# Medical delivery octocopter

**Who and why**
- Ambulance and rescue crews need to send blood, medicines and instruments to places the vehicle can't reach quickly.
- The product is an eight-rotor cargo drone that travels in the ambulance and is flown from beside it.

**Cargo**
- 10 kg in one closed space of at least 10 litres.
- A full, mostly liquid chilled load warms by no more than 1 °C in ten minutes, with 20 °C between inside and outside.

**Flight**
- Take-off mass below 25 kg with full cargo, to stay in its licence class.
- 9 minutes of hover, fully loaded.
- If one rotor stops, the loaded craft can still be landed under control.
- Rotor tips within a 2.3 m circle.
- Outdoor use, rain included.

**Ground**
- Stowed in the vehicle within 900 x 900 mm and 620 mm high.
- On rough grass or snow, at least 180 mm free under the cargo space.
- Lands fully loaded at 1 m/s.
- Measures its own height above the ground during landing.

**Crew**
- One person makes it ready from stowed in 5 minutes, without tools.
- The battery is changed without tools.
- It also charges in place from the station's mains charger and the vehicle's charger. Both have XT90 plugs and give 12 A.

**Making and cost**
- 40 a year.
- A premium product: reliability comes before price, but the price must still be defended to a public buyer.
- The maker is a small precision workshop. It has no equipment for carbon laminate, and pays for moulds or dies only where a part is needed in the hundreds a year.

**Design reasoning**

## What 25 kg asks of eight rotors

At the mass limit the craft weighs 245 N, or 31 N per rotor. A 533 mm propeller gives 50 N for 1.3 N m at 4,700 rpm, so hover needs 1.3 × 31/50 = 0.81 N m at about 3,700 rpm. The motor is rated at 0.9 N m, with 1.3 at peak.

With one rotor stopped, lift, tilt and yaw still balance: its two neighbours give 43 N each, the two at right angles 44, the next pair 18 and the opposite one 36. That takes 1.14 N m, above the rating but below the peak, so it serves for landing only.

Hover draws 8 × 9 A × 44.4 V = 3.2 kW. A 12 Ah pack holds 533 Wh, which is 10 minutes to empty.

## Getting two metres of rotors into 900 mm

| Question | Options | Choice and reason |
|---|---|---|
| Rotor layout | Coaxial pairs; eight in a ring | Ring. Coaxial pairs halve the disc area, which costs up to √2 times the induced power. The hover time has no room for that. |
| Arms | Eight folding at the body; four fixed arms, each forked into two folding booms | Forked. A fold 130 mm from the centre carries 50 N × 0.63 m = 31 N m; at the fork it carries 50 × 0.413 = 21 N m. |
| Fold lock | Side latch; screwed sleeve on a cone | Sleeve. It closes all round and takes up the 0.4 mm of play in the cradle. It costs about ten turns per boom. |
| Legs | Fixed; telescopic | Telescopic. Fixed legs with 180 mm under the box make the craft about 650 mm high. |

The rotors stand on a 1,515 mm circle. Neighbours are 580 mm apart. The two rotors of a fork lean 3° toward each other for yaw control, which leaves about 43 mm between their tips.

One boom of each pair folds 101° to its stop. The neighbour from the next arm folds 86° and lies outside it. The blades swing 90° on their pivots and lie back along the booms.

## Arms, forks and folds

Two rotors at full thrust bend the arm with 100 N × 0.57 m = 57 N m at the outer root clamp. A 34 x 1 mm tube has a section modulus of 831 mm³, so it sees 69 MPa; roll-wrapped carbon tube bears 300 or more. The boom, 25 x 1 mm, sees 50 N × 365 mm / 435 mm³ = 42 MPa where it leaves its hinge end. In 6061 arms and booms would weigh 0.92 kg; bought carbon tube saves 0.92 kg × (1 − 1.6/2.7) = 0.37 kg, at a higher price. Bare aluminium corrodes against carbon in the rain, so epoxy parts the two and the rivets are stainless. Two slit clamps, centred 42 mm apart, hold each arm between the centre plates.

The hinge end lies in a half-round cradle on the fork. The cradle ends in half a cone and the hinge end carries the other half. An M30 x 1.5 sleeve draws up over both. An O-ring resists creeping, and a ring on the boom keeps it captive.

## Drive and cooling

The motor has a 60 x 10 mm stator and turns 130 rpm/V. Its torque constant is 60/(2π × 130) = 0.073 N m/A, so the peak needs 18 A from a 25 A controller. There is no gearing. The shaft runs in two 688 bearings, and a clip under the lower one takes the 50 N pull.

An impeller under each bell draws air through a belly filter and the hollow arms, then throws it out through vents in the motor base. A dam in the base keeps rain under the bell away from the incoming air.

## Cargo below, battery between

The box hangs between the legs on two 10 mm rods, with the battery bay above it. Inside its lining it is 363 mm long with a section of about 342 cm², or 12.4 litres. Foam 10 mm thick over 0.32 m² passes about 0.04/0.01 × 0.32 × 20 = 26 W. In ten minutes that warms 10 kg of watery load by 0.4 °C.

The lid opens 107° on a bottom hinge and stops with its latch handle about 4 mm above level ground, with the legs at their normal step.

## Legs that lock and land

A jaw with two noses enters holes in the sliding tubes every 28 mm, and one lever draws it home. The legs extend by 140 mm.

Landing at 1 m/s brings 12.5 J, with the rotors still carrying the weight. If caps and skids give 13 mm, the peak is 1.9 kN, or 480 N per foot. At 174 mm from the tee that bends the skid with 84 N m. A 17 x 1.5 mm tube (260 mm³) sees about 320 MPa, and 7075 yields near 500. A 1 mm wall in 6061 would see 440 MPa and bend. At a lock hole, 480 N on 4 x 1 mm is 120 MPa. These sums take all four feet landing at once; what a single foot bears when it touches first on rough ground has to be worked out before release.

## Who makes what at 40 a year

| Pieces | Material | Process | What it asks of the shape |
|---|---|---|---|
| Arms, booms | Carbon fibre | Bought roll-wrapped tube, sawn and jig-drilled | Straight tubes only |
| Leg tubes; skids | 6061-T6; 7075-T6 | Sawn tube, jig-drilled where riveted, bolted or locked | Straight tubes only |
| Forks, 160 a year | A356 | Investment cast | Cored passage; 0.4 mm glue room in the as-cast socket |
| Hinge ends; lock sleeves | 7075-T6; acetal | Turned, milled | Round about the boom |
| Motor bases; bells | 6061-T6; 7075-T6 | Turned, milled | Bearing seats in the tower |
| Shafts | Stainless 420 | Turned, hardened, ground | Waist between bearing seats |
| Hubs, rung clamps, jaws; leg heads | 7075-T6; 6061-T6 | Milled | Few set-ups |
| Blades, 320 of each hand | PA6-GF30 | Injection moulded | 0.9 mm land at the edges |
| Pods, shells, box frame, lid, radar truss | PA12 | Nylon powder printing | Bosses and ducts built in |
| Lower plate; upper plate | 7075-T6; 6061-T6 | Laser cut | Flat |
| Box panels | ASA | Laser cut, bent hot | Curved one way |
| Linings, seals | Foam | Laser cut, sides bent hot | Sheet thickness |

Motor stators, magnet rings, bearings, battery, radar, radio, flight controller, latch and fasteners are bought.

## Power and leads

The pack slides onto a dock plug; a spring plunger holds it. Two 75 A blades share each pole, 36 A apiece in hover. Leads of 10 mm² run to the power board, which has a 25 A fuse for each rotor. Supply and signal leads run inside arm and boom, in braid across the fold. Both XT90 sockets feed the pack's one-way charge port. The height radar hangs 268 mm from the centre, beyond the end of the box, and looks straight down.

## Building and taking apart

Box, bay and legs form the carrier. Arms with finished booms are laid on the lower plate, wired and closed with the upper plate. Eight M4 screws join this airframe to the carrier. Propellers and battery come last. For repair, the top shell and the eight screws come off, the main plug and the aerial, compass and radar leads are parted and their ties cut, and the airframe lifts away. Each speed controller is reached from below through its pod's cover.

## Check against the brief

Not yet in the model that follows: outward feet, legs that bear them and a lighter box. All three hold up its release.

| Target | Verdict |
|---|---|
| 10 kg, 10 litres | Volume met, 12.4 litres; with the feet below, full 10 kg only above the mass limit |
| Below 25 kg | **Missed** with the feet that it needs. The budget by groups is 13.4 kg empty, but the pieces and wires add up to an estimated 14.9, so 24.9 kg loaded; aluminium arms and booms would make it 25.3. That leaves 25 − 24.93 = 0.07 kg for the feet below, and rubber caps for four of them alone weigh 0.06. The printed box must lose more than the feet and stronger legs add; how thin its walls can be with 10 kg in a landing has to be worked out. Cargo stays below 9.7 kg until then, which leaves 25 − 14.93 − 9.7 = 0.37 kg for feet and legs, and the finished craft must be weighed with full cargo. Clamps and rivets are to be tested on the carbon tube. |
| 9 minutes' hover | To be tested; it uses 90% of a new pack, so a worn one must be replaced before it falls below 10.8 Ah |
| One rotor stopped | Thrust suffices; control to be tested, and how long the motors bear 1.14 N m |
| 2.3 m circle | Met, about 2,050 mm |
| Stowed size | Met, 797 x 797 mm and about 550 mm high |
| 180 mm under the cargo | **Missed** on rough grass, which needs the feet below. Height met on firm ground, about 220 mm with legs extended; on snow the feet may sink 40 mm at most, which is to be tested |
| Landing at 1 m/s | To be tested, with the give of the caps |
| 1 °C in ten minutes | 0.4 °C calculated; to be tested |
| Rain | Seals and drains provided; to be tested |
| Height above ground | Radar fitted; to be tested over snow |
| Ready in 5 minutes | No tools; the time for eight sleeves is to be tested |
| Battery change | Met: pull the plunger and slide the pack out |
| Both chargers | Met, two XT90 sockets; 12 A goes into a port fused at 25 A |
| 40 a year | Met in the choice of processes: only blades and forks need moulds or dies |
| Price | Not costed; the cost of one craft at 40 a year has to be worked out before release |

There are two more weak spots. The skids are only 264 mm apart, so extended legs suit nearly level ground and need a tipping test. Feet reaching outward from the skids must widen the stance, by a distance worked out from the centre of mass; they add weight and load the skids more. The legs have to be worked out with them: a foot 100 mm out bends its leg with 480 N × 0.1 m = 48 N m, and the 17 x 1 mm tube, with about 147 mm³ left at a lock hole, would see 330 MPa and bend, as 6061 yields near 275. There is one battery, so its failure ends the flight. Keeping a minute's hover for landing in a second pack too would add 53/533 × 4 kg = 0.4 kg of cells alone, which the mass limit can't take. This hazard stays open: the buyer must be asked before release whether the craft can be kept to routes, take-off and landing places that are clear of people.

design.py (build123d, millimetres) builds the pieces and their assembly, and ends with product, the parts list, where each made piece names the folder of its shop programs. Its other words: bodies: what moves as one, the first standing still; joins: how the copies of a body hold; joints: a tree, each at 0 in the pose drawn; stops: copies that meet at the end of a range; order: each copy with the way it comes from, and how far; show: about six seconds of the product at work; carries: the load of its use; yearly: how many are made in a year; spec: the ratings, loads, sizes and flows of such a product; drives: what moves each axis; tools: tool points with their payload; balances: it walks, flies, swims or balances; harnesses: wires and cables with their ends, holds and runs, cut to length. Part 1 of 4:

FILE: design.py
"""Medical delivery octocopter: four forked arms, eight folding booms and rotors, telescopic legs, battery bay and insulated cargo box."""
import math
from functools import cache

from build123d import *


# ---- Layout
ARM_Z = 488  # plane of the arms above the floor
MOTOR_DIAGONAL, FORK_R, ROTORS = 1515, 370, 8
_out, _side = (MOTOR_DIAGONAL / 2 * f(math.pi / ROTORS) for f in (math.cos, math.sin))
BOOM_REACH = math.hypot(_out - FORK_R, _side)  # fork to rotor
SPLAY = math.degrees(math.atan2(_side, _out - FORK_R))  # between a boom and its arm
CANT = 3  # the two rotors of a fork lean toward each other, for yaw
ROTOR_POSE = [-32, -25, -152, -139, 110, 25, 158, 58]
BLADE_POSE = [4, 7, 11, -2, -3, 0, 4, -1]

# ---- Supply
VOLTS, HOVER_AMPS, AVIONICS_AMPS = 44.4, 9, 1.6  # a rotor in loaded hover; controller, receivers and radar at 5 V

# ---- Threads: clearance holes, and pilots for screws that form their thread in nylon
CLEAR = {2.9: 3.2, 3: 3.4, 4: 4.5}
PILOT, CLOSE_M3 = 2.3, 3.2
RIVET_D, RIVET_HOLE, RIVET_GRIP = 2.4, 2.5, 2.6
ARM_RIVET_D, ARM_RIVET_HOLE = 3.2, 3.3
GLUE = 0.2  # on the diameter of a bonded socket
CAST_GLUE = 0.4  # on the diameter of one that stays as cast
SLIT = 1.2  # of a collar that a screw draws shut
LEAD_IN = 0.4

# ---- Centre body (z from the plane of the arms)
PLATE_T, LOWER_PLATE_T = 2, 3
CLAMP_W, CLAMP_T, CLAMP_H, CLAMP_BOLT, CLAMP_CORNER = 50, 8, 19, 21, 1
CLAMP_R = (88, 130)
PLATE_Z, DECK_Z = -CLAMP_H - LOWER_PLATE_T, CLAMP_H + PLATE_T  # the outer faces of the two centre plates
LOWER_PLATE = (108, 131, 141)  # half sizes along x, y and the diagonals
UPPER_PLATE = (82, 27, 137)  # waist, half width and reach of its four lobes
PLUG_WINDOW = (44, 76, 46)  # from, to along an arm, and width
CABLE_WINDOW = (61, 18, 30)  # middle on x, length, width
SHELL_WALL = 2
BODY_PLAN, BODY_CORNER = (131, 138, 150), 15  # half sizes along x, y and the diagonals
SHELL_H, SHELL_CROWN, SHELL_EDGE, SHELL_LEAN = 38, 820, 7, 5
WAIST_Y, WAIST_IN, WAIST_DROP = 46, 9, 1.5  # the sunk band across the top shell
BELLY_H, BELLY_EDGE = SHELL_WALL - PLATE_Z, 4
LIP_IN, LIP_T, LIP_H = SHELL_WALL + 0.5, 1.2, 3  # the belly's lip stands inside the top shell, centres it and turns rain away
ARM_PORT, ARM_SEAL = 37.4, (39, 5)  # a foam ring is squeezed in each port
TUB_PLAN, TUB_CORNER, TUB_H, TUB_EDGE = (126, 103, 145), 28, 47, 20
TUB_DRAIN, TUB_DRAIN_AT = 5, (90, 66)  # over the battery bay's roof
SHELL_SCREW = (25, 9)  # y and z of the screws in the waist
BELLY_SCREW = (100, 42)
FILTER, FILTER_X = (20, 76, 5), -82
LEAD_PORT, LEAD_HEADING, RADAR_PORT = (43, -99, -31.5), -53, (116, 20, -43)  # shut round their leads with silicone sealant
LEAD_PADS, LEAD_TIE, LEAD_PITCH = 52, 22, 14  # how far inside the port, and between the two solder slots
LEAD_SLOT = (12, 5.2)  # takes a tinned 10 mm2 conductor at 30 degrees to the board
TIE_MOUNT, RADAR_TIE_AT, COMPASS_TIE_AT, CHARGE_TIE_AT = (12.5, 4), (73, 21.5), (-36, 96), (50, -68)
POWER_BOARD, POWER_BOARD_SCREW, SPACER_H, BOARD_T = 140, 42, 15, 1.6
BOOM_SOCKET, SIGNAL_SOCKET = (52, 9.5), (63.5, 16)  # along an arm and beside it
POWER_BOARD_Z = PLATE_Z - SPACER_H - BOARD_T
CONTROLLER, DAMPER, DAMPER_AT = (64, 42, 19), (8, 6), (24, 13)
RECEIVER, RADIO, RADIO_AT = (50, 9), (40, 26, 10), (10, -90)

# ---- Arms and folds (s along a boom from the middle of its fork)
ARM_D, BOOM_D, TUBE_WALL = 34, 25, 1
ARM_FROM, ARM_TO, CLAMP_BORE = 82, FORK_R - 4, ARM_D + 0.05
COLLAR_FROM, COLLAR_L, COLLAR_D, COLLAR_FLANGE = 150.5, 31, 37, 42
FORK_BACK, FORK_D, FORK_H, FORK_BORE, FORK_CHEEK = 43, 39, 16, 25, 3
FORK_POCKETS = ((-FORK_BACK, -14), (-12, -1))
FORK_PAD, FORK_RIVETS = FORK_D / 2 + 0.4, (-32, -16)
PIN_S, PIN_T, PIN_D, PIN_L = 26, 17, 4, 30
FOLD, SECOND_FOLD = 101, 86  # a boom folds to its stop, and its neighbour lies outside it: 797 mm square
LUG_R, LUG_H, LUG_L, LUG_PLAY, WAVE_T = 4.5, 8.7, 6, 0.75, 0.5  # a wave washer on each side of the lug keeps a folded boom where it is put
CRADLE_TO, CRADLE_D, CRADLE_BORE = 57, 34.5, 28.4
CONE_L, CONE_SLOPE = 5, 0.25
HALF_CONE_L, HALF_CONE_RUN_OUT = CONE_L + 1.5, 8
BARREL_D, BARREL_BORE, HINGE_END_L, BOOM_SEAT, ROOT_RIVET = 28, 22, 48, 4, 21
BARREL_MOUTH = 0.8  # chamfer on which the leads bend
LOCK_D, LOCK_PITCH, LOCK_L = 30, 1.5, 14  # M30 x 1.5
SLEEVE_S, SLEEVE_L, SLEEVE_D, SLEEVE_BORE, SLEEVE_PLAIN = 36, 44, 40, 35, 23
SLEEVE_RIM, SLEEVE_TAPER, SLEEVE_TAIL, SLEEVE_LIP = (42, 2), 33, 34, 27.2
SLEEVE_GROOVE, SEAL_GROOVE = (36.6, 39.6, 30.6), (40.8, 42.8, 29.2)
SLEEVE_SEAL = (26.5, 1.5)
FLUTES, FLUTE_D, FLUTE_DEPTH = 12, 12, 1
STOP_RING_S, STOP_RING, GUIDE = 114, (29, 6), (26.8, 39.5)
BOOM_FROM, BOOM_SHORT = PIN_S + BOOM_SEAT, 39
BOOM_L = round(BOOM_REACH - BOOM_SHORT - BOOM_FROM)
POD_SEAT = BOOM_FROM + BOOM_L - BOOM_REACH
BUSH_T, BUSH_HOLE, BUSH_PITCH, ARM_BUSH_R = 6, 7, 16, 100

# ---- Pod (z from the boom's axis, x outward from the rotor's axis)
POD_D, POD_WALL, POD_BOTTOM, POD_TOP = 72, 2.2, -17, 9
POD_SOCKET, POD_SOCKET_D, POD_RIVET = 93, 28.4, 62
PINCH_X, PINCH_Z, PINCH_W = (-76, -61), -18.5, 8
DECK_CUP, DECK_AIR_D = (16.5, 4.2), 14  # the cup keeps the leads off the shaft's end
DECK_T, LIMITER = 3, (5, 7.5, 0.8)  # the motor is screwed to the deck through steel sleeves: diameter, flange and its thickness
MOTOR_SCREW_R, MOTOR_SCREW_TURN, MOTOR_KEYS = 28.6, 24, (24, 120, 204, 300)  # keys in four vents centre the motor and take its torque
COVER_SCREW_R = 26
COVER_D, COVER_T, COVER_DRAIN, PAD_T, ESC_D = 69, 1.5, 3.4, 2.5, 65
ESC_Z = POD_BOTTOM + 2.1
ESC_SUPPLY_X, ESC_PHASE_X, ESC_PITCH = -14, 13.5, 7.8  # rows of solder holes
ESC_SIGNAL = (-12, 11.3)  # socket
LENS_W, LENS_H, LENS_Z, LENS_PROUD = 40, 15, -2, 2.6
LENS_LAP, PRISM_W = 4, 12

# ---- Motor, 60 x 10 mm stator (z from the underside of its base)
RING_H, RING_BORE, BASE_FLOOR = 9, 66, 4.5
VENTS, VENT_W, VENT_H, VENT_IN = 30, 3, 5, 31.5
# Air comes up from the pod inside the dam and through the stator's hub. The impeller throws it outward, down between the coils,
# and through the gutters out of the vents. Rain under the bell's skirt falls outside the dam and leaves the same way.
BASE_AIR_R, BASE_AIR_D = 17.2, 11
DAM, GUTTER_W, GUTTER_Z, GUTTER_ARC = (23, 24.2), 8, 2, 60
LEAD_BUSH = (9.4, 13, 0.8)  # bore, flange and its thickness, in the air hole that the phase leads take
TOWER_D, TOWER_H, STATOR_Z = 20, 27, 15
BEARING, BEARING_PLAY = (8, 16, 5), 0.03  # 688, and the room for retaining compound in the tower
STATOR_D, STATOR_H, TEETH, MAGNETS, AIR_GAP = 60, 10, 24, 28, 0.4
LACING_H = 3.5  # the insulated ring under the coils, which is bedded on the dam
MAGNET_RING_D, MAGNET_RING_H, FLUX_RING_T = 66.5, 12, 1.7
BELL_D, BELL_FROM, BELL_TOP, BELL_ROOF = 69, 9.5, 35, 32
BELL_SEAM = (27, 27.8, 0.3)  # from, to, depth
SEAM_BREAK, RIM_BREAK = 0.2, 0.3  # chamfers on the seam's lips and on the skirt's rim, where the inner one leads the magnet ring in
SHAFT_D, SHAFT_HEAD, SHAFT_END, SHIM_T, CLIP = 8, (11, 1.5), -3.2, 0.5, (7, 14, 0.9)
SHAFT_RELIEF, SPIGOT_D = 7.6, SHAFT_HEAD[0] - 0.1
SHAFT_PRESS = 0.03  # on the diameter, where the shaft sits in the bell
JOURNAL_PRESS, SHAFT_WAIST = 0.005, 7.9  # the seats of the 688 bearings are 8 k5, and the upper bearing passes freely between them

# ---- Propeller, 533 x 178 mm (z from the top of the bell)
PROP_D, PROP_PITCH = 533, 178
CAMBER = 0.05  # of the chord: 30 N at 3,650 rpm, and 50 N for 1.3 N m at 4,700
PIVOT_R, PIVOT_D, HUB_T, HUB_CAP_T, HUB_END, HUB_WAIST = 20, 6, 3, 2, 9.5, 11
ROOT_R, ROOT_T, NECK, WASHER_D, WASHER_T = 9, 4.5, 14, 17, 0.5
POST_AT, POST_D = (9, 8), 4
WAVE_GAP = 0.7  # a spring washer of one wave, its rims on the hub plate, presses the blade between its PTFE washers with 23 N, and 0.1 more or less in the stack changes that by 3
HUB_H = HUB_T + ROOT_T + 2 * WASHER_T + WAVE_GAP
BLADE_SWING = math.degrees(math.atan2(POST_AT[1], POST_AT[0] - PIVOT_R) - math.asin((ROOT_R + POST_D / 2) / math.hypot(PIVOT_R - POST_AT[0], POST_AT[1])))
BLADE_ROWS = [  # radius, chord, leading edge, thickness, share of the pitch, land at the edges
    (PIVOT_R + NECK, 2 * ROOT_R, ROOT_R, ROOT_T, 0, ROOT_T), (44, 23, 11, 4.4, 0.25, 3.2), (54, 34, 14, 4.4, 0.6, 1.8), (66, 46, 16, 4.3, 0.9, 1), (79, 50, 16, 4.2, 1, 0.9),
    (100, 43, 15, 3.9, 1, 0.9), (130, 36, 14, 3.4, 1, 0.9), (170, 30, 13, 2.8, 1, 0.9), (220, 24, 11, 2.2, 1, 0.9), (PROP_D / 2, 20, 10, 1.7, 1, 0.9)]

# ---- Legs (z from the floor)
LEG_Y, LEG_D, OUTER_X, INNER_X = 132, 17, 54, 30
HEAD_Z, HEAD_T, HEAD_H, HEAD_SOCKET, HEAD_APRON, HEAD_FLOOR = ARM_Z + PLATE_Z, 6, 27, 20.2, (44, 26), 3
HEAD_SCREWS = [(sx * x, y) for x, y in ((22, 20), (34, 6)) for sx in (-1, 1)]
LEVER_BLOCK, LEVER_BLOCK_Y, LEVER_BLOCK_SCREW, LEVER_Z = (34, 12, 30), 12, 11, 438  # the bay lever's handle turns right round under the leg head
AERIAL_AT, AERIAL = (-36, 19), (9, 104)
OUTER_TOP, OUTER_BOTTOM = HEAD_Z - HEAD_FLOOR, 165
LEG_CLAMP_Z, LEG_CLAMP_H, LEG_CLAMP_SCREW, LEG_CLAMP_EAR, LEG_CLAMP_BOSS = (214, 171), 12, 69, 5, 10
RUNG_PLAY, GUIDE_PLAY = 0.1, 0.5  # on the diameter of a pinched and of a guiding eye
JAW_Y, JAW_T, JAW_LIFT = 12, 7, 2.1
JAW_STUD, JAW_NOSE, JAW_GUIDE = 7.5, (4, 1.8), (13.5, 4, 24)  # stud; its nose, across and long; guide pins' x, diameter and length
LEG_HOLE, LEG_PITCH, LEG_STEPS = 4.3, 28, range(-2, 6)  # the row of holes in the back of each sliding tube
COMPASS_L, COMPASS_PORT = 30, (OUTER_X, 3.5, 5)  # in the foot of a rear leg tube, 250 mm from the heavy leads; its lead's hole in the leg head
BRIDGE_TOP, BRIDGE_H, BRIDGE_ROOF = 372, 12, 2
SKID_Z, SKID_L, TEE_H, TEE_D = 18, 464, 74, 21
SKID_WALL = 1.5  # on its rubber caps a loaded landing at 1 m/s gives 330 MPa, and the tube yields at 500
INNER_TOP, INNER_BOTTOM = BRIDGE_TOP - BRIDGE_ROOF, SKID_Z + 30
SKID_RING_X, SKID_RING, SKID_CAP = 212, (35, 6), (2 * SKID_Z, 18)  # both of rubber, stretched onto the tube

# ---- Carrier: rails, battery bay, radar
RAIL_X, RAIL_Z, RAIL_D, RAIL_L, RAIL_CAP = 72, 334, 10, 278, 3
BOX_TOP, BAY_Z, BAY_TOP = 316, 344, 417
SADDLE_Y, SADDLE_BOLT = 58, 11
BAY_X, BAY_Y, BAY_FLOOR_T, BAY_ROOF_T, BAY_PANEL_T = 100, 85, 2, 1, 1
POST = (20, 8, BAY_TOP - BAY_ROOF_T - BAY_Z - BAY_FLOOR_T)
POST_X, POST_Y, POST_Z = BAY_X - POST[0] / 2, BAY_Y - POST[1] / 2, BAY_Z + BAY_FLOOR_T + POST[2] / 2
POST_INSERT, POST_SCREW, POST_SLOT, POST_FEET = (5, 19), 9, 3, (-3.5, 6)
TONGUE_W, TONGUE_Y, TONGUE_TOP = 26, LEG_Y - LEVER_BLOCK_Y - LEVER_BLOCK[1] / 2, LEVER_Z + 9
BATTERY, BATTERY_X, BATTERY_GRIP = (195, 150, 63), -5.5, (26, 88, 24)  # its middle; depth, width and height of the recessed grip
BATTERY_PAD, BATTERY_PAD_AT = (30, 20, 5), (70, 44)  # soft PU foam, 25 kPa at its squeeze of 30%, on the last 40 mm of the pack's way
SLIDE_PLAY, SLIDE_FROM, SLIDE_PEG = (0.3, 0.5), 63, (50, 70, 4)  # beside and over the pack; the runners' inner edge; x, y and diameter of the pegs
BATTERY_Z = POST_Z - BATTERY[2] / 2
DOCK_AT, DOCK, DOCK_FLANGE, DOCK_SCREW = (BAY_X, -36, 370), (17, 42, 14), (4, 64, 20), 27  # the plug that the pack slides onto
DOCK_BLADES, DOCK_PITCH, DOCK_BLADE = 6, 7.5, (18, 2, 12)  # two in parallel for each pole of the supply, 36 A each in loaded hover, and two for charging
DOCK_FINGER_D, SUPPLY_LEADS, CHARGE_LEADS = 4, (-16, -6), (6, 14)  # the pack's contacts; where the potted leads leave the plug
PLUNGER_D, PLUNGER_REACH, PLUNGER_LIFT = 5, 4.5, 5.5  # the pin, and how far it enters the pack's side
PLUG, PLUG_AT, PLUG_LEAN = (12, 28, 27), (81, -108, 394), 13  # each half of the main plug pair
PLUG_SCREW, PLUG_POLES = 19, 14  # each half is screwed to the holder between its two 7 mm contacts
OUTLETS = [((41, 10, 27), (-48, -105, 376), 15), ((29, 10, 23), (-48, -117, 279), 0)]  # size, middle, and the turn that keeps the charger's plug clear of the plunger
RADAR_Z, RADAR_X, RADAR_SCREW = 354, 268, 17
TRUSS_TOP, TRUSS_FOOT, TRUSS_APEX, HANGER = 411, 356, (224, 68, 419), (130, 40)
HANGER_SCREWS, HANGER_ROWS, CLIP_AT, CLIP_L = (142, 150), (31, 47), (195, 10), 16

# ---- Cargo box (z from its top)
BOX_X, BOX_Y, BOX_H, BOX_WALL, BOX_EDGE = 196, 110, 222, 3, 7
BOX_R, BOX_KNEE = 120, 123  # the sides curve in below the knee
BOX_MOUTH, BOX_FLANGE = -183, 12
PANEL_X, PANEL_TOP, PANEL_TURN, PANEL_T, PANEL_LAP = 177, 12, 47, 1.5, 6
LINER_T, LID_LINER_T, LINER_TURN, ROOF_RIB = 10, 15, 54, 8
BOX_NUT, LID_RIM, LID_SKIN = 3.5, 9, 2
LINER_FROM, LINER_TO, LINER_TOP = BOX_MOUTH + BOX_WALL, BOX_X - LID_SKIN - LINER_T, BOX_WALL + ROOF_RIB
LINER_X, LINER_L = (LINER_FROM + LINER_TO) / 2, LINER_TO - LINER_FROM
GASKET_T, GASKET_W, GASKET_GAP = 5, 4, 3.7
LID_HINGE, LID_SWING, KNUCKLE_D, KNUCKLE = (-187, -BOX_H - 5), 107, 9, (18, 36)  # pressed further, the open lid lands on the ground
LATCH_Z, LATCH_TURN, LATCH_SQUARE, LATCH_WING = -22, 90, 6, (-11, 25, 5)  # locked, the wing lies level and points to the rear, and its weight keeps it on the stop
LATCH_D, LATCH_FLATS, LATCH_STEM, LATCH_LUG, LATCH_PANEL, LATCH_BOSS = 16, 14, 10, 3, 6, 32  # the small quarter-turn's cut-out, 16 with flats of 14
CAM_T, CAM_W, CAM_REACH, KEEPER_T, CAM_ROOM = 3, 15, 17.5, 5, 11
LATCH_RAMP = (1.5, 3, 40)  # rise, run and width
BOX_STUD = (84, -15, 4, 10)  # y, z, diameter and length of the peg on each end
LASHING_X, LASHING_Y, LASHING_H, LASHING_D, LASHING_BEND, LASHING_SEAT = 150, 96, 10, 4, 9, 9

BASE = (Align.CENTER, Align.CENTER, Align.MIN)
TOP = (Align.CENTER, Align.CENTER, Align.MAX)
CUT = Mode.SUBTRACT
BOTH = (-1, 1)
DIAGONALS = (45, 135, 225, 315)


# ---- Features that many pieces share
def polar(r, angle, side=0):
    """The point r along the given direction and side to its left."""
    c, s = math.cos(math.radians(angle)), math.sin(math.radians(angle))
    return r * c - side * s, r * s + side * c


def outline(points, plane=Plane.XY, radius=0):
    """A sketch of straight sides, with rounded corners if a radius is given."""
    if sum(a[0] * b[1] - b[0] * a[1] for a, b in zip(points, [*points[1:], points[0]])) < 0:
        points = points[::-1]
    with BuildSketch(plane) as sketch:
        Polygon(*points, align=None)
        if radius:
            fillet(sketch.vertices(), radius)
    return sketch.sketch


def rod(a, b, d, mode=Mode.ADD):
    """A round bar, or a hole, from a to b."""
    way = Vector(b) - Vector(a)
    add(Solid.make_cylinder(d / 2, way.length, Plane(a, z_dir=way)), mode=mode)


def block(x, y, z, mode=Mode.ADD):
    """A block, or a pocket, between two values on each axis."""
    add(Solid.make_box(*(abs(b - a) for a, b in (x, y, z)), Plane((min(x), min(y), min(z)))), mode=mode)


def turned(profile):
    """A body of revolution about z from (radius, z) corners."""
    with BuildPart() as part:
        revolve(outline(profile, Plane.XZ), Axis.Z)
    return part.part


def ring(bore, d, length):
    return turned([(bore / 2, 0), (d / 2, 0), (d / 2, length), (bore / 2, length)])


def faired(rows, count):
    """Evenly spaced rows on a smooth curve through the given ones."""
    steps = [b[0] - a[0] for a, b in zip(rows, rows[1:])]
    rates = [[(v - u) / h for u, v in zip(a, b)] for a, b, h in zip(rows, rows[1:], steps)]
    slopes = [rates[0], *([2 * p * q / (p + q) if p * q > 0 else 0 for p, q in zip(a, b)] for a, b in zip(rates, rates[1:])), rates[-1]]
    out = []
    for i in range(count):
        s, k = i * sum(steps) / (count - 1), 0
        while k < len(steps) - 1 and s > steps[k]:
            s, k = s - steps[k], k + 1
        t, h = s / steps[k], steps[k]
        out.append([(1 + 2 * t) * (1 - t) ** 2 * a + t * (1 - t) ** 2 * h * p + t * t * (3 - 2 * t) * b + t * t * (t - 1) * h * q for a, b, p, q in zip(rows[k], rows[k + 1], slopes[k], slopes[k + 1])])
    return out


def mirrored(points):
    """A half outline and its mirror image in the first axis."""
    return [*points, *((x, -y) for x, y in points[::-1] if y)]


# ---- Standard parts
HEADS = {"ISO4762": {3: (5.5, 3, 2.5), 4: (7, 4, 3)}, "ISO7380": {3: (5.7, 1.65, 2), 4: (7.6, 2.2, 2.5)}, "TAPPING": {2.9: (5.5, 2.4, 2)}}
NUTS = {3: (5.5, 2.4, 4), 4: (7, 3.2, 5)}


@cache
def make_screw(standard, d, length):
    across, high, key = HEADS[standard][d]
    edge, crown = {"ISO4762": (0.9, 0.45), "ISO7380": (0.25, 0.26), "TAPPING": (0.58, 0.33)}[standard]
    tip, lead = (0.1 * d, 0.8 * d) if standard == "TAPPING" else (0.38 * d, 0.12 * d)
    with BuildPart() as part:
        add(turned([(0, -length), (tip, -length), (d / 2, lead - length), (d / 2, 0), (across / 2, 0), (across / 2, edge * high), (crown * across, high), (0, high)]))
        with BuildSketch(Plane.XY.offset(high)):
            RegularPolygon(key / 2, 6, major_radius=False)
        extrude(amount=-0.55 * high, mode=CUT)
    return part.part


@cache
def make_lock_nut(d):
    flats, high, overall = NUTS[d]
    with BuildPart() as part:
        with BuildSketch():
            RegularPolygon(flats / 2, 6, major_radius=False)
        extrude(amount=high)
        Cylinder(0.45 * flats, overall, align=BASE)
        Hole(d / 2)
    return part.part


def make_hinge_pin():
    with BuildPart() as part:
        add(turned([(0, -PIN_L - 6), (1.5, -PIN_L - 6), (1.5, -PIN_L), (PIN_D / 2 - 0.02, -PIN_L), (PIN_D / 2 - 0.02, 0), (3.5, 0), (3.5, 2.6), (3.1, 3), (0, 3)]))
        with BuildSketch(Plane.XY.offset(3)):
            RegularPolygon(1.25, 6, major_radius=False)
        extrude(amount=-2, mode=CUT)
    return part.part


def make_rivet(d=RIVET_D, grip=RIVET_GRIP):
    r = d / 2
    return turned([(0, -grip - 1.6), (r + 0.2, -grip - 1.6), (r + 0.6, -grip - 0.3), (r, -grip - 0.1), (r, 0), (d + 0.1, 0), (r + 0.3, 0.8), (0, 0.8)])


def make_dowel(d, length):
    r, end = d / 2, d / 10
    return turned([(0, 0), (r - end, 0), (r, end), (r, length - end), (r - end, length), (0, length)])


def make_limiter():
    d, flange, thick = LIMITER
    return turned([(CLEAR[3] / 2, -thick), (flange / 2, -thick), (flange / 2, 0), (d / 2, 0), (d / 2, DECK_T), (CLEAR[3] / 2, DECK_T)])


def make_insert(d, length):
    return turned([(d / 2, -length), (d / 2 + 0.5, -length), (d / 2 + 0.5, 0), (d / 2, 0)])


def make_clinch_nut():
    return turned([(2, -0.9), (2.7, -0.9), (2.7, 0), (3.95, 0), (3.95, 2), (2, 2)])


def make_spacer():
    with BuildPart() as part:
        with BuildSketch():
            RegularPolygon(2.75, 6, major_radius=False)
        extrude(amount=SPACER_H)
        Hole(1.5)
    return part.part


def make_o_ring(bore, cord):
    with BuildPart() as part:
        Torus((bore + cord) / 2, cord / 2)
    return part.part


def make_clip():
    groove, across, thick = CLIP
    with BuildPart() as part:
        add(ring(groove, across, thick))
        block((0, across), (-3, 3), (0, thick), CUT)
    return part.part


def make_lever(length):
    with BuildPart() as part:
        add(turned([(0, -length), (2, -length), (2, 0), (5.5, 0), (5.5, 7), (4.5, 8), (2.5, 8), (2.5, 5), (0, 5)]))
        extrude(outline(mirrored([(3, 2), (14, 1.8), (21, 3)]), Plane.XY.offset(3), 1), 4)
    return part.part


PLUNGER_THREAD, PLUNGER_STEM, PLUNGER_STEP = (8, 13), 3.5, -2


def make_plunger_body():
    with BuildPart() as part:
        with BuildSketch():
            RegularPolygon(5, 6, major_radius=False)
        extrude(amount=3)
        Cylinder(PLUNGER_THREAD[0] / 2, PLUNGER_THREAD[1], align=TOP)
        Hole(PLUNGER_STEM / 2 + 0.05)
        rod((0, 0, PLUNGER_STEP), (0, 0, -PLUNGER_THREAD[1]), PLUNGER_D + 0.1, CUT)
    return part.part


def make_plunger_pin():
    r, stem, step = PLUNGER_D / 2, PLUNGER_STEM / 2, PLUNGER_STEP - PLUNGER_LIFT
    tip = BATTERY[1] / 2 - PLUNGER_REACH - BAY_Y - LATCH_T
    with BuildPart() as part:
        add(turned([(0, tip), (r - 0.5, tip), (r, tip + 0.5), (r, step), (stem, step), (stem, 3), (4, 3), (4, 6), (8, 6), (8, 10), (7.2, 10.8), (4, 10.8), (4, 10), (0, 10)]))
        with Locations((0, 0, 6)), PolarLocations(8.3, 20):
            Cylinder(0.7, 5, align=BASE, mode=CUT)
    return part.part


# ---- Centre body
CLAMP_BOLTS = [polar(r, a, s * CLAMP_BOLT) for a in DIAGONALS for r in CLAMP_R for s in BOTH]
SPACERS = [polar(POWER_BOARD_SCREW, a - 45) for a in DIAGONALS]
BELLY_SCREWS = [(sx * BELLY_SCREW[0], sy * BELLY_SCREW[1]) for sx in BOTH for sy in BOTH]
LEAD_HOLES = [tuple(a + b for a, b in zip(LEAD_PORT, polar(-LEAD_PADS, LEAD_HEADING, s * LEAD_PITCH / 2))) for s in BOTH]
LEG_SCREWS = [(x, s * (LEG_Y - y)) for s in BOTH for x, y in HEAD_SCREWS]


def octagon(x, y, corner):
    """Corners of a rectangle whose own corners are cut off square to the diagonals."""
    reach = corner * math.sqrt(2)
    return mirrored([(x, reach - x), (reach - y, y), (y - reach, y), (-x, reach - x)])


def plan(sizes, radius, inset):
    """The body from above: straight ends, bowed sides, and a flat for each arm."""
    x, y, corner = (v - inset for v in sizes)
    points = octagon(x, y - 5, corner)
    with BuildSketch() as sketch:
        with BuildLine():
            for a, b in zip(points, [*points[1:], points[0]]):
                if a[1] == b[1]:
                    ThreePointArc(a, (0, math.copysign(y, a[1])), b)
                else:
                    Line(a, b)
        make_face()
        fillet(sketch.vertices(), radius - inset)
    return sketch.sketch


def crowned(sizes, high, inset):
    with BuildPart() as part:
        extrude(plan(sizes, BODY_CORNER, inset), high + 1, taper=SHELL_LEAN)
        with Locations((0, 0, high - SHELL_CROWN)):
            Sphere(SHELL_CROWN - inset, rotation=(90, 0, 0), mode=Mode.INTERSECT)
        fillet(part.faces().filter_by(GeomType.SPHERE).edges(), SHELL_EDGE - inset)
    return part.part


def dome(inset):
    """The top shell's form: two raised lobes with a narrower, lower band between them."""
    strip = (4 * BODY_PLAN[0], 2 * (WAIST_Y + inset), 4 * SHELL_H)
    with BuildPart() as band:
        add(crowned((BODY_PLAN[0] - WAIST_IN, *BODY_PLAN[1:]), SHELL_H - WAIST_DROP, inset))
        Box(*strip, mode=Mode.INTERSECT)
    with BuildPart() as part:
        add(crowned(BODY_PLAN, SHELL_H, inset))
        Box(*strip, mode=CUT)
        add(band.part)
    return part.part


def bowl(sizes, radius, deep, edge, inset):
    with BuildPart() as part:
        extrude(plan(sizes, radius, inset), inset - deep)
        fillet(part.faces().sort_by(Axis.Z)[0].edges(), edge - inset)
    return part.part


def arm_ports():
    for a in DIAGONALS:
        rod((*polar(140, a), 0), (*polar(160, a), 0), ARM_PORT, CUT)


WAIST_X = BODY_PLAN[0] - WAIST_IN
TAB_X = WAIST_X - 4


def make_top_shell():
    y, z = SHELL_SCREW
    with BuildPart() as part:
        add(dome(0))
        add(dome(SHELL_WALL), mode=CUT)
        arm_ports()
        for sx in BOTH:
            for sy in BOTH:
                rod((sx * TAB_X, sy * y, z), (sx * (WAIST_X - 1), sy * y, z), 10)
                rod((sx * (TAB_X + 2), sy * y, z), (sx * (WAIST_X + 2), sy * y, z), 6.5, CUT)
                rod((sx * TAB_X, sy * y, z), (sx * WAIST_X, sy * y, z), CLEAR[2.9], CUT)
    return part.part


def seam(inset):
    """The top shell's lower edge from above, with its waist."""
    strip = (4 * BODY_PLAN[0], 2 * (WAIST_Y + inset))
    with BuildSketch() as band:
        add(plan((WAIST_X, *BODY_PLAN[1:]), BODY_CORNER, inset))
        Rectangle(*strip, mode=Mode.INTERSECT)
    with BuildSketch() as sketch:
        add(plan(BODY_PLAN, BODY_CORNER, inset))
        Rectangle(*strip, mode=CUT)
        add(band.sketch)
    return sketch.sketch


def make_belly():
    w, floor, (y, z) = SHELL_WALL, SHELL_WALL - TUB_H, SHELL_SCREW
    with BuildPart() as part:
        for inset, mode in ((0, Mode.ADD), (w, CUT)):
            add(bowl(BODY_PLAN, BODY_CORNER, BELLY_H, BELLY_EDGE, inset), mode=mode)
            add(bowl(TUB_PLAN, TUB_CORNER, TUB_H, TUB_EDGE, inset), mode=mode)
        # ledge on which the top shell stands, and its lip
        extrude(plan(BODY_PLAN, BODY_CORNER, w / 2), -w)
        extrude(seam(LIP_IN), LIP_H)
        extrude(seam(LIP_IN + LIP_T), LIP_H, both=True, mode=CUT)
        arm_ports()
        for bolt in CLAMP_BOLTS:
            if abs(bolt[1]) > TUB_PLAN[1] - w:
                # drained blister under a clamp bolt's nut
                rod((*bolt, PLATE_Z - 1), (*bolt, PLATE_Z - 10.5), 11)
                rod((*bolt, PLATE_Z + 1), (*bolt, PLATE_Z - 9), 8.5, CUT)
                rod((*bolt, PLATE_Z), (*bolt, PLATE_Z - 10.5), 2, CUT)
        for s in BOTH:
            # tabs that the top shell's screws go into
            for sy in BOTH:
                block((s * (TAB_X - 8), s * (TAB_X + 1)), (sy * y - 4.5, sy * y + 4.5), (-w, LIP_H))
                block((s * (TAB_X - 8), s * (TAB_X - 0.1)), (sy * y - 4.5, sy * y + 4.5), (0, z + 4.5))
                rod((s * (TAB_X - 8), sy * y, z), (s * TAB_X, sy * y, z), PILOT, CUT)
            # window for the leg head
            extrude(head_outline(0.5, Plane((0, s * LEG_Y, PLATE_Z + 0.3), x_dir=(-s, 0, 0))), -4, mode=CUT)
        for x, y in BELLY_SCREWS:
            rod((x, y, floor - 0.5), (x, y, PLATE_Z), 7.5)
            rod((x, y, PLATE_Z - 10), (x, y, PLATE_Z), PILOT, CUT)
        # air inlet: the filter is tucked in from below, behind two lips and under a grille
        long, wide, high = FILTER
        with Locations((FILTER_X, 0, floor)):
            Box(long + 3, wide + 3, high + 1.2, align=BASE)
            Box(long, wide, high, align=BASE, mode=CUT)
            Box(long - 3, wide, w + 1, align=TOP, mode=CUT)
            with GridLocations(0, 7, 1, 10):
                Box(long - 2, 5, high + 2, align=BASE, mode=CUT)
        # a drain in each corner of the floor keeps rain that gets in off the power board
        with Locations((0, 0, floor)), GridLocations(2 * TUB_DRAIN_AT[0], 2 * TUB_DRAIN_AT[1], 2, 2):
            Cylinder(TUB_DRAIN / 2, w, align=TOP, mode=CUT)
        # ports of the main feed and of the radar cable
        with BuildSketch(Plane(LEAD_PORT, x_dir=(*polar(1, LEAD_HEADING + 90), 0), z_dir=(*polar(1, LEAD_HEADING), 0))):
            SlotOverall(22, 15)
        extrude(amount=14, both=True, mode=CUT)
        rod(Vector(RADAR_PORT) - (5, 0, -8), Vector(RADAR_PORT) + (5, 0, -8), 9, CUT)
    return part.part


def plate_windows():
    """Openings over the power board's sockets, which both centre plates have."""
    start, end, wide = PLUG_WINDOW
    with BuildSketch() as sketch:
        with PolarLocations((start + end) / 2, 4, 45):
            RectangleRounded(end - start, wide, 9)
        with PolarLocations(CABLE_WINDOW[0], 2):
            RectangleRounded(*CABLE_WINDOW[1:], 6)
        with Locations(*CLAMP_BOLTS):
            Circle(CLEAR[3] / 2)
    return sketch.sketch


def make_lower_plate():
    with BuildPart() as part:
        extrude(outline(octagon(*LOWER_PLATE), radius=24), LOWER_PLATE_T)
        extrude(plate_windows(), LOWER_PLATE_T, mode=CUT)
        with BuildSketch():
            with PolarLocations(90, 2):
                RectangleRounded(20, 64, 8)
            with PolarLocations(sum(CLAMP_R) / 2, 4, 45):
                RectangleRounded(26, 30, 8)
            RectangleRounded(32, 44, 12)
            with Locations((-COMPASS_PORT[0], LEG_Y)):
                SlotCenterToCenter(2 * COMPASS_PORT[1], COMPASS_PORT[2] + 2, rotation=90)
        extrude(amount=LOWER_PLATE_T, mode=CUT)
        for points, d in ((SPACERS + BELLY_SCREWS, CLEAR[3]), (LEG_SCREWS, CLEAR[4]), ([(AERIAL_AT[0], AERIAL_AT[1] - LEG_Y)], 11)):
            with Locations(*points):
                Hole(d / 2)
    return part.part


def make_upper_plate():
    waist, half, reach = UPPER_PLATE
    with BuildPart() as part:
        extrude(outline([p for a in DIAGONALS for p in (polar(waist, a - 45, -25), polar(waist, a - 45, 25), polar(reach, a, -half), polar(reach, a, half))], radius=6), PLATE_T)
        extrude(plate_windows(), PLATE_T, mode=CUT)
        with BuildSketch():
            with PolarLocations(sum(CLAMP_R) / 2, 4, 45):
                RectangleRounded(26, 30, 8)
            with PolarLocations(CABLE_WINDOW[0], 2, 90):
                RectangleRounded(*CABLE_WINDOW[1:], 6)
            with PolarLocations(CLAMP_R[0], 4, 45):
                Circle(ARM_RIVET_D + 0.6)
        extrude(amount=PLATE_T, mode=CUT)
    return part.part


def make_root_clamp():
    """A slit collar between the centre plates; the arm runs along z, and a rivet in the inner collar sets its roll and reach"""
    with BuildPart() as part:
        with BuildSketch():
            RectangleRounded(CLAMP_W, 2 * CLAMP_H, CLAMP_CORNER)
        extrude(amount=CLAMP_T / 2, both=True)
        Hole(CLAMP_BORE / 2)
        chamfer(part.edges().filter_by(GeomType.CIRCLE).group_by(SortBy.RADIUS)[-1], LEAD_IN)
        block((0, CLAMP_W), (-SLIT / 2, SLIT / 2), (-CLAMP_T, CLAMP_T), CUT)
        for s in BOTH:
            rod((s * CLAMP_BOLT, -CLAMP_H, 0), (s * CLAMP_BOLT, CLAMP_H, 0), CLEAR[3], CUT)
        rod((0, 0, 0), (0, CLAMP_H, 0), ARM_RIVET_HOLE, CUT)
    return part.part


def make_filter():
    with BuildPart() as part:
        with BuildSketch():
            RectangleRounded(*FILTER[:2], 1)
        extrude(amount=FILTER[2])
    return part.part


def make_power_board():
    with BuildPart() as part:
        extrude(outline(octagon(*[POWER_BOARD / 2] * 3)), BOARD_T)
        with Locations(*SPACERS):
            Hole(CLOSE_M3 / 2)
        with BuildSketch():
            with Locations(*LEAD_HOLES):
                SlotOverall(*LEAD_SLOT, rotation=LEAD_HEADING)
        extrude(amount=BOARD_T, mode=CUT)
    return part.part


def cased(size, radius):
    """The case of a bought unit, standing on z = 0."""
    with BuildPart() as part:
        with BuildSketch():
            RectangleRounded(*size[:2], radius)
        extrude(amount=size[2])
        chamfer(part.edges().group_by(Axis.Z)[-1], radius / 3)
    return part.part


def make_controller():
    return cased(CONTROLLER, 4)


def make_radio():
    return cased(RADIO, 2)


def make_damper():
    r, h = DAMPER[0] / 2, DAMPER[1]
    return turned([(0, 0), (r, 0), (r, 1), (r - 1, h / 2), (r, h - 1), (r, h), (0, h)])


def make_tie_mount():
    side, high = TIE_MOUNT
    with BuildPart() as part:
        Box(side, side, 1.5, align=BASE)
        Box(6.5, 5, high, align=BASE)
        with Locations((0, 0, 1.5)):
            Box(3.6, side, 1.5, align=BASE, mode=CUT)
    return part.part


def make_receiver():
    r, h = RECEIVER[0] / 2, RECEIVER[1]
    return turned([(0, 0), (r, 0), (r, h - 2), (r - 3, h), (0, h)])


# ---- Arms, forks and folds; round pieces lie along z
ARM_RIVETS = [(CLAMP_R[0] - ARM_FROM, 1), *((FORK_R + x - ARM_FROM, -1) for x in FORK_RIVETS)]  # along the tube, and on top or below


def make_arm():
    with BuildPart() as part:
        add(ring(ARM_D - 2 * TUBE_WALL, ARM_D, ARM_TO - ARM_FROM))
        for z, side in ARM_RIVETS:
            rod((0, 0, z), (0, side * ARM_D, z), ARM_RIVET_HOLE, CUT)
    return part.part


def make_arm_seal():
    return ring(ARM_D, *ARM_SEAL)


COLLAR_OUTSIDE = [(COLLAR_FLANGE / 2, 0), (COLLAR_FLANGE / 2, 2), (COLLAR_D / 2, 4.5), (COLLAR_D / 2, COLLAR_L - 0.5), (COLLAR_D / 2 - 0.5, COLLAR_L)]


def make_collar():
    bore = (ARM_D + GLUE) / 2
    return turned([(bore, 0), *COLLAR_OUTSIDE, (bore, COLLAR_L)])


def make_bush(tube, holes):
    """A rubber spider that grips the leads in a tube and lets the cooling air pass. It is slit, so that they come out with their plugs"""
    r = tube / 2 - TUBE_WALL + 0.3
    with BuildPart() as part:
        with BuildSketch():
            Circle(r)
            with GridLocations(BUSH_PITCH, 0, holes, 1):
                Circle(BUSH_HOLE / 2, mode=CUT)
            with PolarLocations(r, 4 // holes, 90):
                Circle(5 * holes, mode=CUT)
            with PolarLocations((holes - 1) * BUSH_PITCH / 2 + r / 2, holes):
                Rectangle(r, 0.4, mode=CUT)
        extrude(amount=BUSH_T)
    return part.part


def make_arm_bush():
    return make_bush(ARM_D, 2)


def make_boom_bush():
    return make_bush(BOOM_D, 1)


def fork_branch():
    """One branch along x, its pin toward +y: a stub that goes on as a half-round cradle."""
    with BuildPart() as part:
        revolve(outline([(0, 0), (0, CRADLE_D / 2), (CRADLE_TO - CONE_L, CRADLE_D / 2), (CRADLE_TO, CRADLE_D / 2 - CONE_L * CONE_SLOPE), (CRADLE_TO, 0)]), Axis.X)
        block((PIN_S, CRADLE_TO), (-0.5, CRADLE_D), (-CRADLE_D, CRADLE_D), CUT)
    return part.part


def fork_room(reach=CRADLE_TO + 1):
    """What a branch leaves free: cable way, seat of the barrel, and the lug's swing up to its stop."""
    stop = [(PIN_S + u, PIN_T + v) for u, v in (polar(LUG_R, 90 + FOLD, -3), polar(LUG_R, 90 + FOLD, -7))]
    with BuildPart() as part:
        rod((0, 0, 0), (PIN_S, 0, 0), FORK_BORE)
        rod((PIN_S, 0, 0), (reach, 0, 0), CRADLE_BORE)
        extrude(outline([(reach, 3), (PIN_S - LUG_R - 0.6, 3), (PIN_S - LUG_R - 0.6, PIN_T + 1.5), *stop, (reach, stop[1][1])]), LUG_H + LUG_PLAY, both=True)
    return part.part


def fork_socket(reach=FORK_BACK + 1):
    """The arm's seat, and the room where the leads part."""
    seat, bore = ARM_TO - FORK_R, (ARM_D + CAST_GLUE) / 2
    with BuildPart() as part:
        revolve(outline([(-reach, 0), (-reach, bore + 0.5), (-FORK_BACK, bore + 0.5), (0.5 - FORK_BACK, bore), (seat, bore), (seat, 16), (6, 15), (12, 10), (12, 0)]), Axis.X)
    return part.part


FORK_BRANCHES = [Rot(0, 0, SPLAY), Rot(0, 0, -SPLAY) * Rot(180, 0, 0)]
FORK_PINS = [polar(PIN_S, s * SPLAY, s * PIN_T) for s in BOTH]


def make_fork(drilled=True):  # the die's R0.5 in the inside corners is left out
    pin, boss = FORK_PINS[1], 5.5
    web = [polar(PIN_S, SPLAY, -CRADLE_D / 2 - 1), pin, polar(PIN_S - 0.5, SPLAY, PIN_T + 5), (pin[0] - 14, pin[1] - 6), (8 - FORK_BACK, 15), (2 - FORK_BACK, 9)]
    with BuildPart() as part:
        extrude(outline(mirrored(web)), FORK_H, both=True)
        # pockets in the flanks leave two cheeks and a cross of ribs
        for sy in BOTH:
            for sz in BOTH:
                for x in FORK_POCKETS:
                    block(x, (sy * 5, sy * 40), (sz * 1, sz * (FORK_H - FORK_CHEEK)), CUT)
        revolve(outline([(-FORK_BACK, 0), (-FORK_BACK, FORK_D / 2 - 0.8), (1 - FORK_BACK, FORK_D / 2), (4, FORK_D / 2), (14, 13), (14, 0)]), Axis.X)
        extrude(outline(mirrored([(30, 5), (20, 8), (2 - FORK_BACK, 8)]), radius=2), FORK_PAD, both=True)
        with Locations(*FORK_BRANCHES):
            add(fork_branch())
        with Locations(*FORK_PINS):
            Cylinder(boss, 2 * FORK_H)
        add(fork_socket(), mode=CUT)
        with Locations(*FORK_BRANCHES):
            add(fork_room(), mode=CUT)
        if drilled:
            with Locations(*FORK_PINS):
                Hole(PIN_D / 2)
            for x in FORK_RIVETS:
                rod((x, 0, 0), (x, 0, -FORK_PAD), ARM_RIVET_HOLE, CUT)
        with BuildSketch(Plane.XY.offset(FORK_H - PIN_L)):
            with Locations(*FORK_PINS):
                RegularPolygon(NUTS[3][0] / 2 + 0.15, 6, major_radius=False)
        extrude(amount=-4, mode=CUT)
    return part.part


HINGE_END_OUTSIDE = [(BARREL_D / 2, HINGE_END_L - LOCK_L), (LOCK_D / 2, HINGE_END_L - LOCK_L + 2), (LOCK_D / 2, HINGE_END_L - 1), (LOCK_D / 2 - 1, HINGE_END_L)]
HINGE_END_INSIDE = [((BOOM_D + GLUE) / 2, HINGE_END_L), ((BOOM_D + GLUE) / 2, BOOM_SEAT), (BARREL_BORE / 2, BOOM_SEAT), (BARREL_BORE / 2, 0)]
CONE_TO = CRADLE_TO - PIN_S
HALF_CONE = [(CRADLE_D / 2 - CONE_L * CONE_SLOPE, CONE_TO), (CRADLE_D / 2, CONE_TO - CONE_L), (CRADLE_D / 2, CONE_TO - HALF_CONE_L)]


def half_cone():
    """The barrel's share of the locking cone, on the pin's side."""
    r = BARREL_D / 2
    with BuildPart() as part:
        revolve(outline([(r, CONE_TO), *HALF_CONE, (r, CONE_TO - HALF_CONE_L)], Plane.XZ), Axis.Z)
        block((0.5, -CRADLE_D), (-CRADLE_D, CRADLE_D), (0, HINGE_END_L), CUT)
        with GridLocations(0, 2 * (r + HALF_CONE_RUN_OUT), 1, 2):
            Cylinder(HALF_CONE_RUN_OUT, HINGE_END_L, align=BASE, mode=CUT)
    return part.part


def lug_outline():
    """The barrel and its lug, seen along the boom."""
    with BuildSketch() as sketch:
        Circle(BARREL_D / 2)
        Rectangle(PIN_T + LUG_R, 2 * LUG_H, align=(Align.MIN, Align.CENTER))
        fillet(sketch.vertices().filter_by_position(Axis.X, 5, BARREL_D / 2 - 1), 4.5)
    return sketch.sketch


def make_hinge_end():
    """The boom runs along z; the lug points to +x and the pin lies along y."""
    with BuildPart() as part:
        revolve(outline([(0, 0), (BARREL_D / 2, 0), *HINGE_END_OUTSIDE, (0, HINGE_END_L)], Plane.XZ), Axis.Z)
        add(half_cone())
        extrude(lug_outline(), LUG_L)
        block((PIN_T - LUG_R, PIN_T + LUG_R), (-LUG_H, LUG_H), (-LUG_R, 0))
        fillet(part.edges().filter_by(Axis.Y).group_by(Axis.Z)[0].sort_by(Axis.X)[-1], LUG_R)
        revolve(outline([(0, HINGE_END_L), *HINGE_END_INSIDE, (0, 0)], Plane.XZ), Axis.Z, mode=CUT)
        Cone(BARREL_BORE / 2 + BARREL_MOUTH, BARREL_BORE / 2, BARREL_MOUTH, align=BASE, mode=CUT)
        rod((PIN_T, -LUG_H, 0), (PIN_T, LUG_H, 0), PIN_D, CUT)
        rod((0, 0, ROOT_RIVET), (BARREL_D, 0, ROOT_RIVET), RIVET_HOLE, CUT)
    return part.part


SLEEVE_OUTSIDE = [(SLEEVE_RIM[0] / 2, 0), (SLEEVE_RIM[0] / 2, SLEEVE_RIM[1]), (SLEEVE_D / 2, SLEEVE_RIM[1]), (SLEEVE_D / 2, SLEEVE_TAPER), (SLEEVE_TAIL / 2 + 1, SLEEVE_TAPER + 4), (SLEEVE_TAIL / 2, SLEEVE_L - 1), (SLEEVE_TAIL / 2 - 1, SLEEVE_L)]
CONE_FROM = CRADLE_TO - CONE_L - SLEEVE_S - (SLEEVE_BORE - CRADLE_D) / 2 / CONE_SLOPE
SLEEVE_MOUTH = [(SLEEVE_BORE / 2 + 1, 0), (SLEEVE_BORE / 2, 1), (SLEEVE_BORE / 2, CONE_FROM), (SLEEVE_BORE / 2 - (SLEEVE_PLAIN - CONE_FROM) * CONE_SLOPE, SLEEVE_PLAIN)]


def make_sleeve():
    (start, end, groove), (seal_from, seal_to, seal), lip = SLEEVE_GROOVE, SEAL_GROOVE, SLEEVE_LIP / 2
    inside = [(lip, SLEEVE_L), (lip, seal_to), (seal / 2, seal_to), (seal / 2, seal_from), (lip, seal_from), (lip, end), (groove / 2, end), (groove / 2, start), (LOCK_D / 2, start), (LOCK_D / 2, SLEEVE_PLAIN), *SLEEVE_MOUTH[::-1]]
    with BuildPart() as part:
        revolve(outline(SLEEVE_OUTSIDE + inside, Plane.XZ), Axis.Z)
        with Locations((0, 0, SLEEVE_RIM[1])), PolarLocations(SLEEVE_D / 2 - FLUTE_DEPTH + FLUTE_D / 2, FLUTES):
            Cylinder(FLUTE_D / 2, SLEEVE_L, align=BASE, mode=CUT)
    return part.part


def make_stop_ring():
    """The tube that the lock sleeve's O-ring slides on, the ridge that keeps it, and a stud for the transport strap."""
    r, h, bore = STOP_RING[0] / 2, STOP_RING[1], (BOOM_D + GLUE) / 2
    with BuildPart() as part:
        revolve(outline([(bore, -GUIDE[1]), (GUIDE[0] / 2 - 0.3, -GUIDE[1]), (GUIDE[0] / 2, 0.8 - GUIDE[1]), (GUIDE[0] / 2, 0), (r, 0), (r, h - 1), (r - 0.8, h), (bore, h)], Plane.XZ), Axis.Z)
        block((1 - r, -r - 4), (-2.5, 2.5), (0.5, h - 1.5))
        extrude(outline(mirrored([(-r - 3, 6), (-r - 7, 6)]), radius=1.5), h - 1)
    return part.part


def boom_rivets(side):
    """Place and way in of a boom's two rivet holes; the outer one sets the rotor's cant."""
    return [(ROOT_RIVET - BOOM_SEAT, 90 - side * 90), (BOOM_REACH - POD_RIVET - BOOM_FROM, 90 + side * CANT)]


def make_boom(side):
    with BuildPart() as part:
        add(ring(BOOM_D - 2 * TUBE_WALL, BOOM_D, BOOM_L))
        for z, angle in boom_rivets(side):
            rod((0, 0, z), (*polar(BOOM_D, angle), z), RIVET_HOLE, CUT)
    return part.part


def make_left_boom():
    return make_boom(1)


def make_right_boom():
    return make_boom(-1)


# ---- Pod
MOTOR_SCREWS = [polar(MOTOR_SCREW_R, MOTOR_SCREW_TURN + 90 * k) for k in range(4)]
COVER_SCREWS = [polar(COVER_SCREW_R, a) for a in DIAGONALS]


def lens_outline(less):
    with BuildSketch(Plane.YZ) as sketch:
        with Locations((0, LENS_Z)):
            SlotOverall(LENS_W - less, LENS_H - less)
    return sketch.sketch

def make_pod():
    r, bore = POD_D / 2, BOOM_D + 0.1
    with BuildPart() as part:
        revolve(outline([(0, POD_BOTTOM), (r - 1, POD_BOTTOM), (r, POD_BOTTOM + 3), (r, POD_TOP), (0, POD_TOP)], Plane.XZ), Axis.Z)
        revolve(outline([(-POD_SOCKET, 0), (-POD_SOCKET, POD_SOCKET_D / 2), (-r - 10, POD_SOCKET_D / 2), (-r + 2, POD_SOCKET_D / 2 + 2), (-r + 8, POD_SOCKET_D / 2 + 2), (-r + 8, 0)]), Axis.X)
        extrude(outline(mirrored([(-15, r - 6), (-12, r + 0.2), (12, r + 0.2), (15, r - 6)]), Plane.XY.offset(POD_BOTTOM)), POD_TOP - POD_BOTTOM)
        with BuildSketch(Plane.XZ):
            with Locations(*((x, PINCH_Z + 3) for x in PINCH_X)):
                SlotOverall(14.5, 8.5, rotation=90)
        extrude(amount=PINCH_W / 2, both=True)
        # room for the speed controller, under the deck that carries the motor
        deck, cup, floor = POD_TOP - DECK_T, DECK_CUP[0] / 2, POD_TOP - DECK_CUP[1]
        revolve(outline([(0, POD_BOTTOM), (r - POD_WALL, POD_BOTTOM), (r - POD_WALL, deck - 1), (r - POD_WALL - 1, deck), (cup + 1.5, deck), (cup + 0.7, floor - 1), (0, floor - 1)], Plane.XZ), Axis.Z, mode=CUT)
        revolve(outline([(0, floor), (cup, floor), (cup, POD_TOP), (r + 0.4, POD_TOP), (r + 0.4, 20), (0, 20)], Plane.XZ), Axis.Z, mode=CUT)
        with PolarLocations(BASE_AIR_R, 4):
            Hole(DECK_AIR_D / 2)
        with Locations(*MOTOR_SCREWS):
            Hole(LIMITER[0] / 2)
        with Locations(*(Rot(0, 0, a) * Pos(r - 1.7, 0, POD_TOP) for a in MOTOR_KEYS)):
            Box(2.6, VENT_W - 0.3, 2, align=BASE)
        # ribbed posts for the board and the cover's screws
        with BuildSketch(Plane.XY.offset(deck + 1)):
            with Locations(*COVER_SCREWS):
                Circle(3.25)
        extrude(amount=ESC_Z + BOARD_T - deck - 1)
        with BuildSketch(Plane.XY.offset(POD_TOP)):
            with PolarLocations(COVER_SCREW_R + 5.5, 4, 45):
                Rectangle(6, 2)
        extrude(amount=-16)
        for x, y in COVER_SCREWS:
            rod((x, y, ESC_Z), (x, y, ESC_Z + 11), PILOT, CUT)
        # boom seat, cable way, and the slit that the pinch screws close
        rod((-POD_SOCKET, 0, 0), (POD_SEAT, 0, 0), bore, CUT)
        rod((POD_SEAT, 0, -2), (-r + 4.5, 0, -2), 19, CUT)
        block((-POD_SOCKET, PINCH_X[1] + 12), (-SLIT / 2, SLIT / 2), (-30, 0), CUT)
        for x in PINCH_X:
            rod((x, -PINCH_W, PINCH_Z), (x, PINCH_W, PINCH_Z), CLEAR[3], CUT)
        rod((-POD_RIVET, 0, 0), (-POD_RIVET, 0, POD_SOCKET_D), RIVET_HOLE, CUT)
        extrude(Pos(r - 9, 0, 0) * lens_outline(LENS_LAP), 10, mode=CUT)
    return part.part


def make_lens():
    r = POD_D / 2
    with BuildPart() as part:
        with BuildSketch(Plane.XZ):
            with BuildLine():
                Polyline((r + 1, LENS_Z - LENS_H / 2 - 0.5), (r + 0.05, LENS_Z - LENS_H / 2 - 0.5), (r + 0.05, LENS_Z + LENS_H / 2 + 0.5), (r + 1, LENS_Z + LENS_H / 2 + 0.5))
                ThreePointArc((r + 1, LENS_Z + LENS_H / 2 + 0.5), (r + LENS_PROUD, LENS_Z), (r + 1, LENS_Z - LENS_H / 2 - 0.5))
            make_face()
        revolve(axis=Axis.Z)
        extrude(lens_outline(0), POD_D, mode=Mode.INTERSECT)
        # a prism reaches through the window over the lamp, and turns its light outward
        high = LENS_H - LENS_LAP - 0.6
        low = LENS_Z - high / 2
        extrude(outline([(r + 0.6, low), (r - high - 0.6, low), (r - high - 0.6, low + 0.8), (r - 1, low + high), (r + 0.6, low + high)], Plane.XZ), PRISM_W / 2, both=True)
    return part.part


def make_pod_cover():
    with BuildPart() as part:
        Cylinder(COVER_D / 2, COVER_T, align=BASE)
        with Locations(*COVER_SCREWS):
            Hole(CLEAR[3] / 2)
        with PolarLocations(COVER_D / 2, 2, 90):
            Hole(COVER_DRAIN / 2)
    return part.part


def make_thermal_pad():
    with BuildPart() as part:
        with BuildSketch():
            Circle(ESC_D / 2)
            with Locations(*COVER_SCREWS):
                Circle(3, mode=CUT)
            for x, holes in ((ESC_SUPPLY_X, 2), (ESC_PHASE_X, 3)):
                with Locations((x, 0)):
                    SlotCenterToCenter((holes - 1) * ESC_PITCH, 6, rotation=90, mode=CUT)
        extrude(amount=PAD_T)
    return part.part


def make_esc():
    with BuildPart() as part:
        Cylinder(ESC_D / 2, BOARD_T, align=BASE)
        with Locations(*COVER_SCREWS):
            Hole(CLEAR[3] / 2)
        for x, holes, d in ((ESC_SUPPLY_X, 2, 2.5), (ESC_PHASE_X, 3, 2.15)):
            with Locations((x, 0)), GridLocations(0, ESC_PITCH, 1, holes):
                Hole(d / 2)
    return part.part


# ---- Motor
BASE_OUTSIDE = [(POD_D / 2, RING_H - 1.5), (POD_D / 2 - 1, RING_H)]
BASE_TOWER = [(TOWER_D / 2 + 1.5, STATOR_Z), (TOWER_D / 2, STATOR_Z), (TOWER_D / 2, TOWER_H - 0.5), (TOWER_D / 2 - 0.5, TOWER_H)]
DAM_TOP, GUTTER_R = STATOR_Z - LACING_H, (RING_BORE - GUTTER_W) / 2
GUTTER_FROM = MOTOR_SCREW_TURN + (90 - GUTTER_ARC) / 2
SEAT_R = (BEARING[1] + BEARING_PLAY) / 2
BEARING_SEAT = [(SEAT_R + LEAD_IN, 0), (SEAT_R, LEAD_IN), (SEAT_R, BEARING[2]), (BEARING[1] / 2 - 1, BEARING[2])]


def make_motor_base():
    trough = [(RING_BORE / 2, RING_H), (RING_BORE / 2, BASE_FLOOR), (DAM[1], BASE_FLOOR), (DAM[1], DAM_TOP), (DAM[0], DAM_TOP), (DAM[0], BASE_FLOOR), (BASE_TOWER[0][0], BASE_FLOOR)]
    with BuildPart() as part:
        revolve(outline([(POD_D / 2, 0), *BASE_OUTSIDE, *trough, *BASE_TOWER, *((r, TOWER_H - z) for r, z in BEARING_SEAT), *BEARING_SEAT[::-1]], Plane.XZ), Axis.Z)
        with BuildSketch(Plane.XY.offset(GUTTER_Z)):
            for k in range(4):
                SlotArc(Edge.make_three_point_arc(*(polar(GUTTER_R, GUTTER_FROM + 90 * k + GUTTER_ARC * u) for u in (0, 0.5, 1))), GUTTER_W)
        extrude(amount=BASE_FLOOR - GUTTER_Z, mode=CUT)
        with BuildSketch():
            with PolarLocations(VENT_IN + VENT_W / 2 + 3, VENTS):
                SlotCenterToCenter(6, VENT_W)
        extrude(amount=VENT_H, mode=CUT)
        with PolarLocations(BASE_AIR_R, 4):
            Hole(BASE_AIR_D / 2)
        with Locations(*MOTOR_SCREWS):
            Hole(1.5)
    return part.part


def make_lead_bush():
    bore, flange, thick = LEAD_BUSH[0] / 2, LEAD_BUSH[1] / 2, LEAD_BUSH[2]
    r, top = BASE_AIR_D / 2 - 0.05, BASE_FLOOR + 0.5
    return turned([(bore, -0.3), (bore + 0.5, -thick), (flange, -thick), (flange, 0), (r, 0), (r, top), (bore, top)])


def make_stator():
    """The lamination stack on its pierced hub"""
    r = STATOR_D / 2
    with BuildPart() as part:
        with BuildSketch():
            Circle(r)
            Circle(r - 1.2, mode=CUT)
            with PolarLocations(r, TEETH, 180 / TEETH):
                Rectangle(4, 1.8, mode=CUT)
            Circle(r - 9)
            with PolarLocations(r - 5, TEETH):
                Rectangle(9, 2.4)
            with PolarLocations(15, 8):
                Circle(3, mode=CUT)
            Circle(TOWER_D / 2 + 0.03, mode=CUT)
        extrude(amount=STATOR_H)
    return part.part
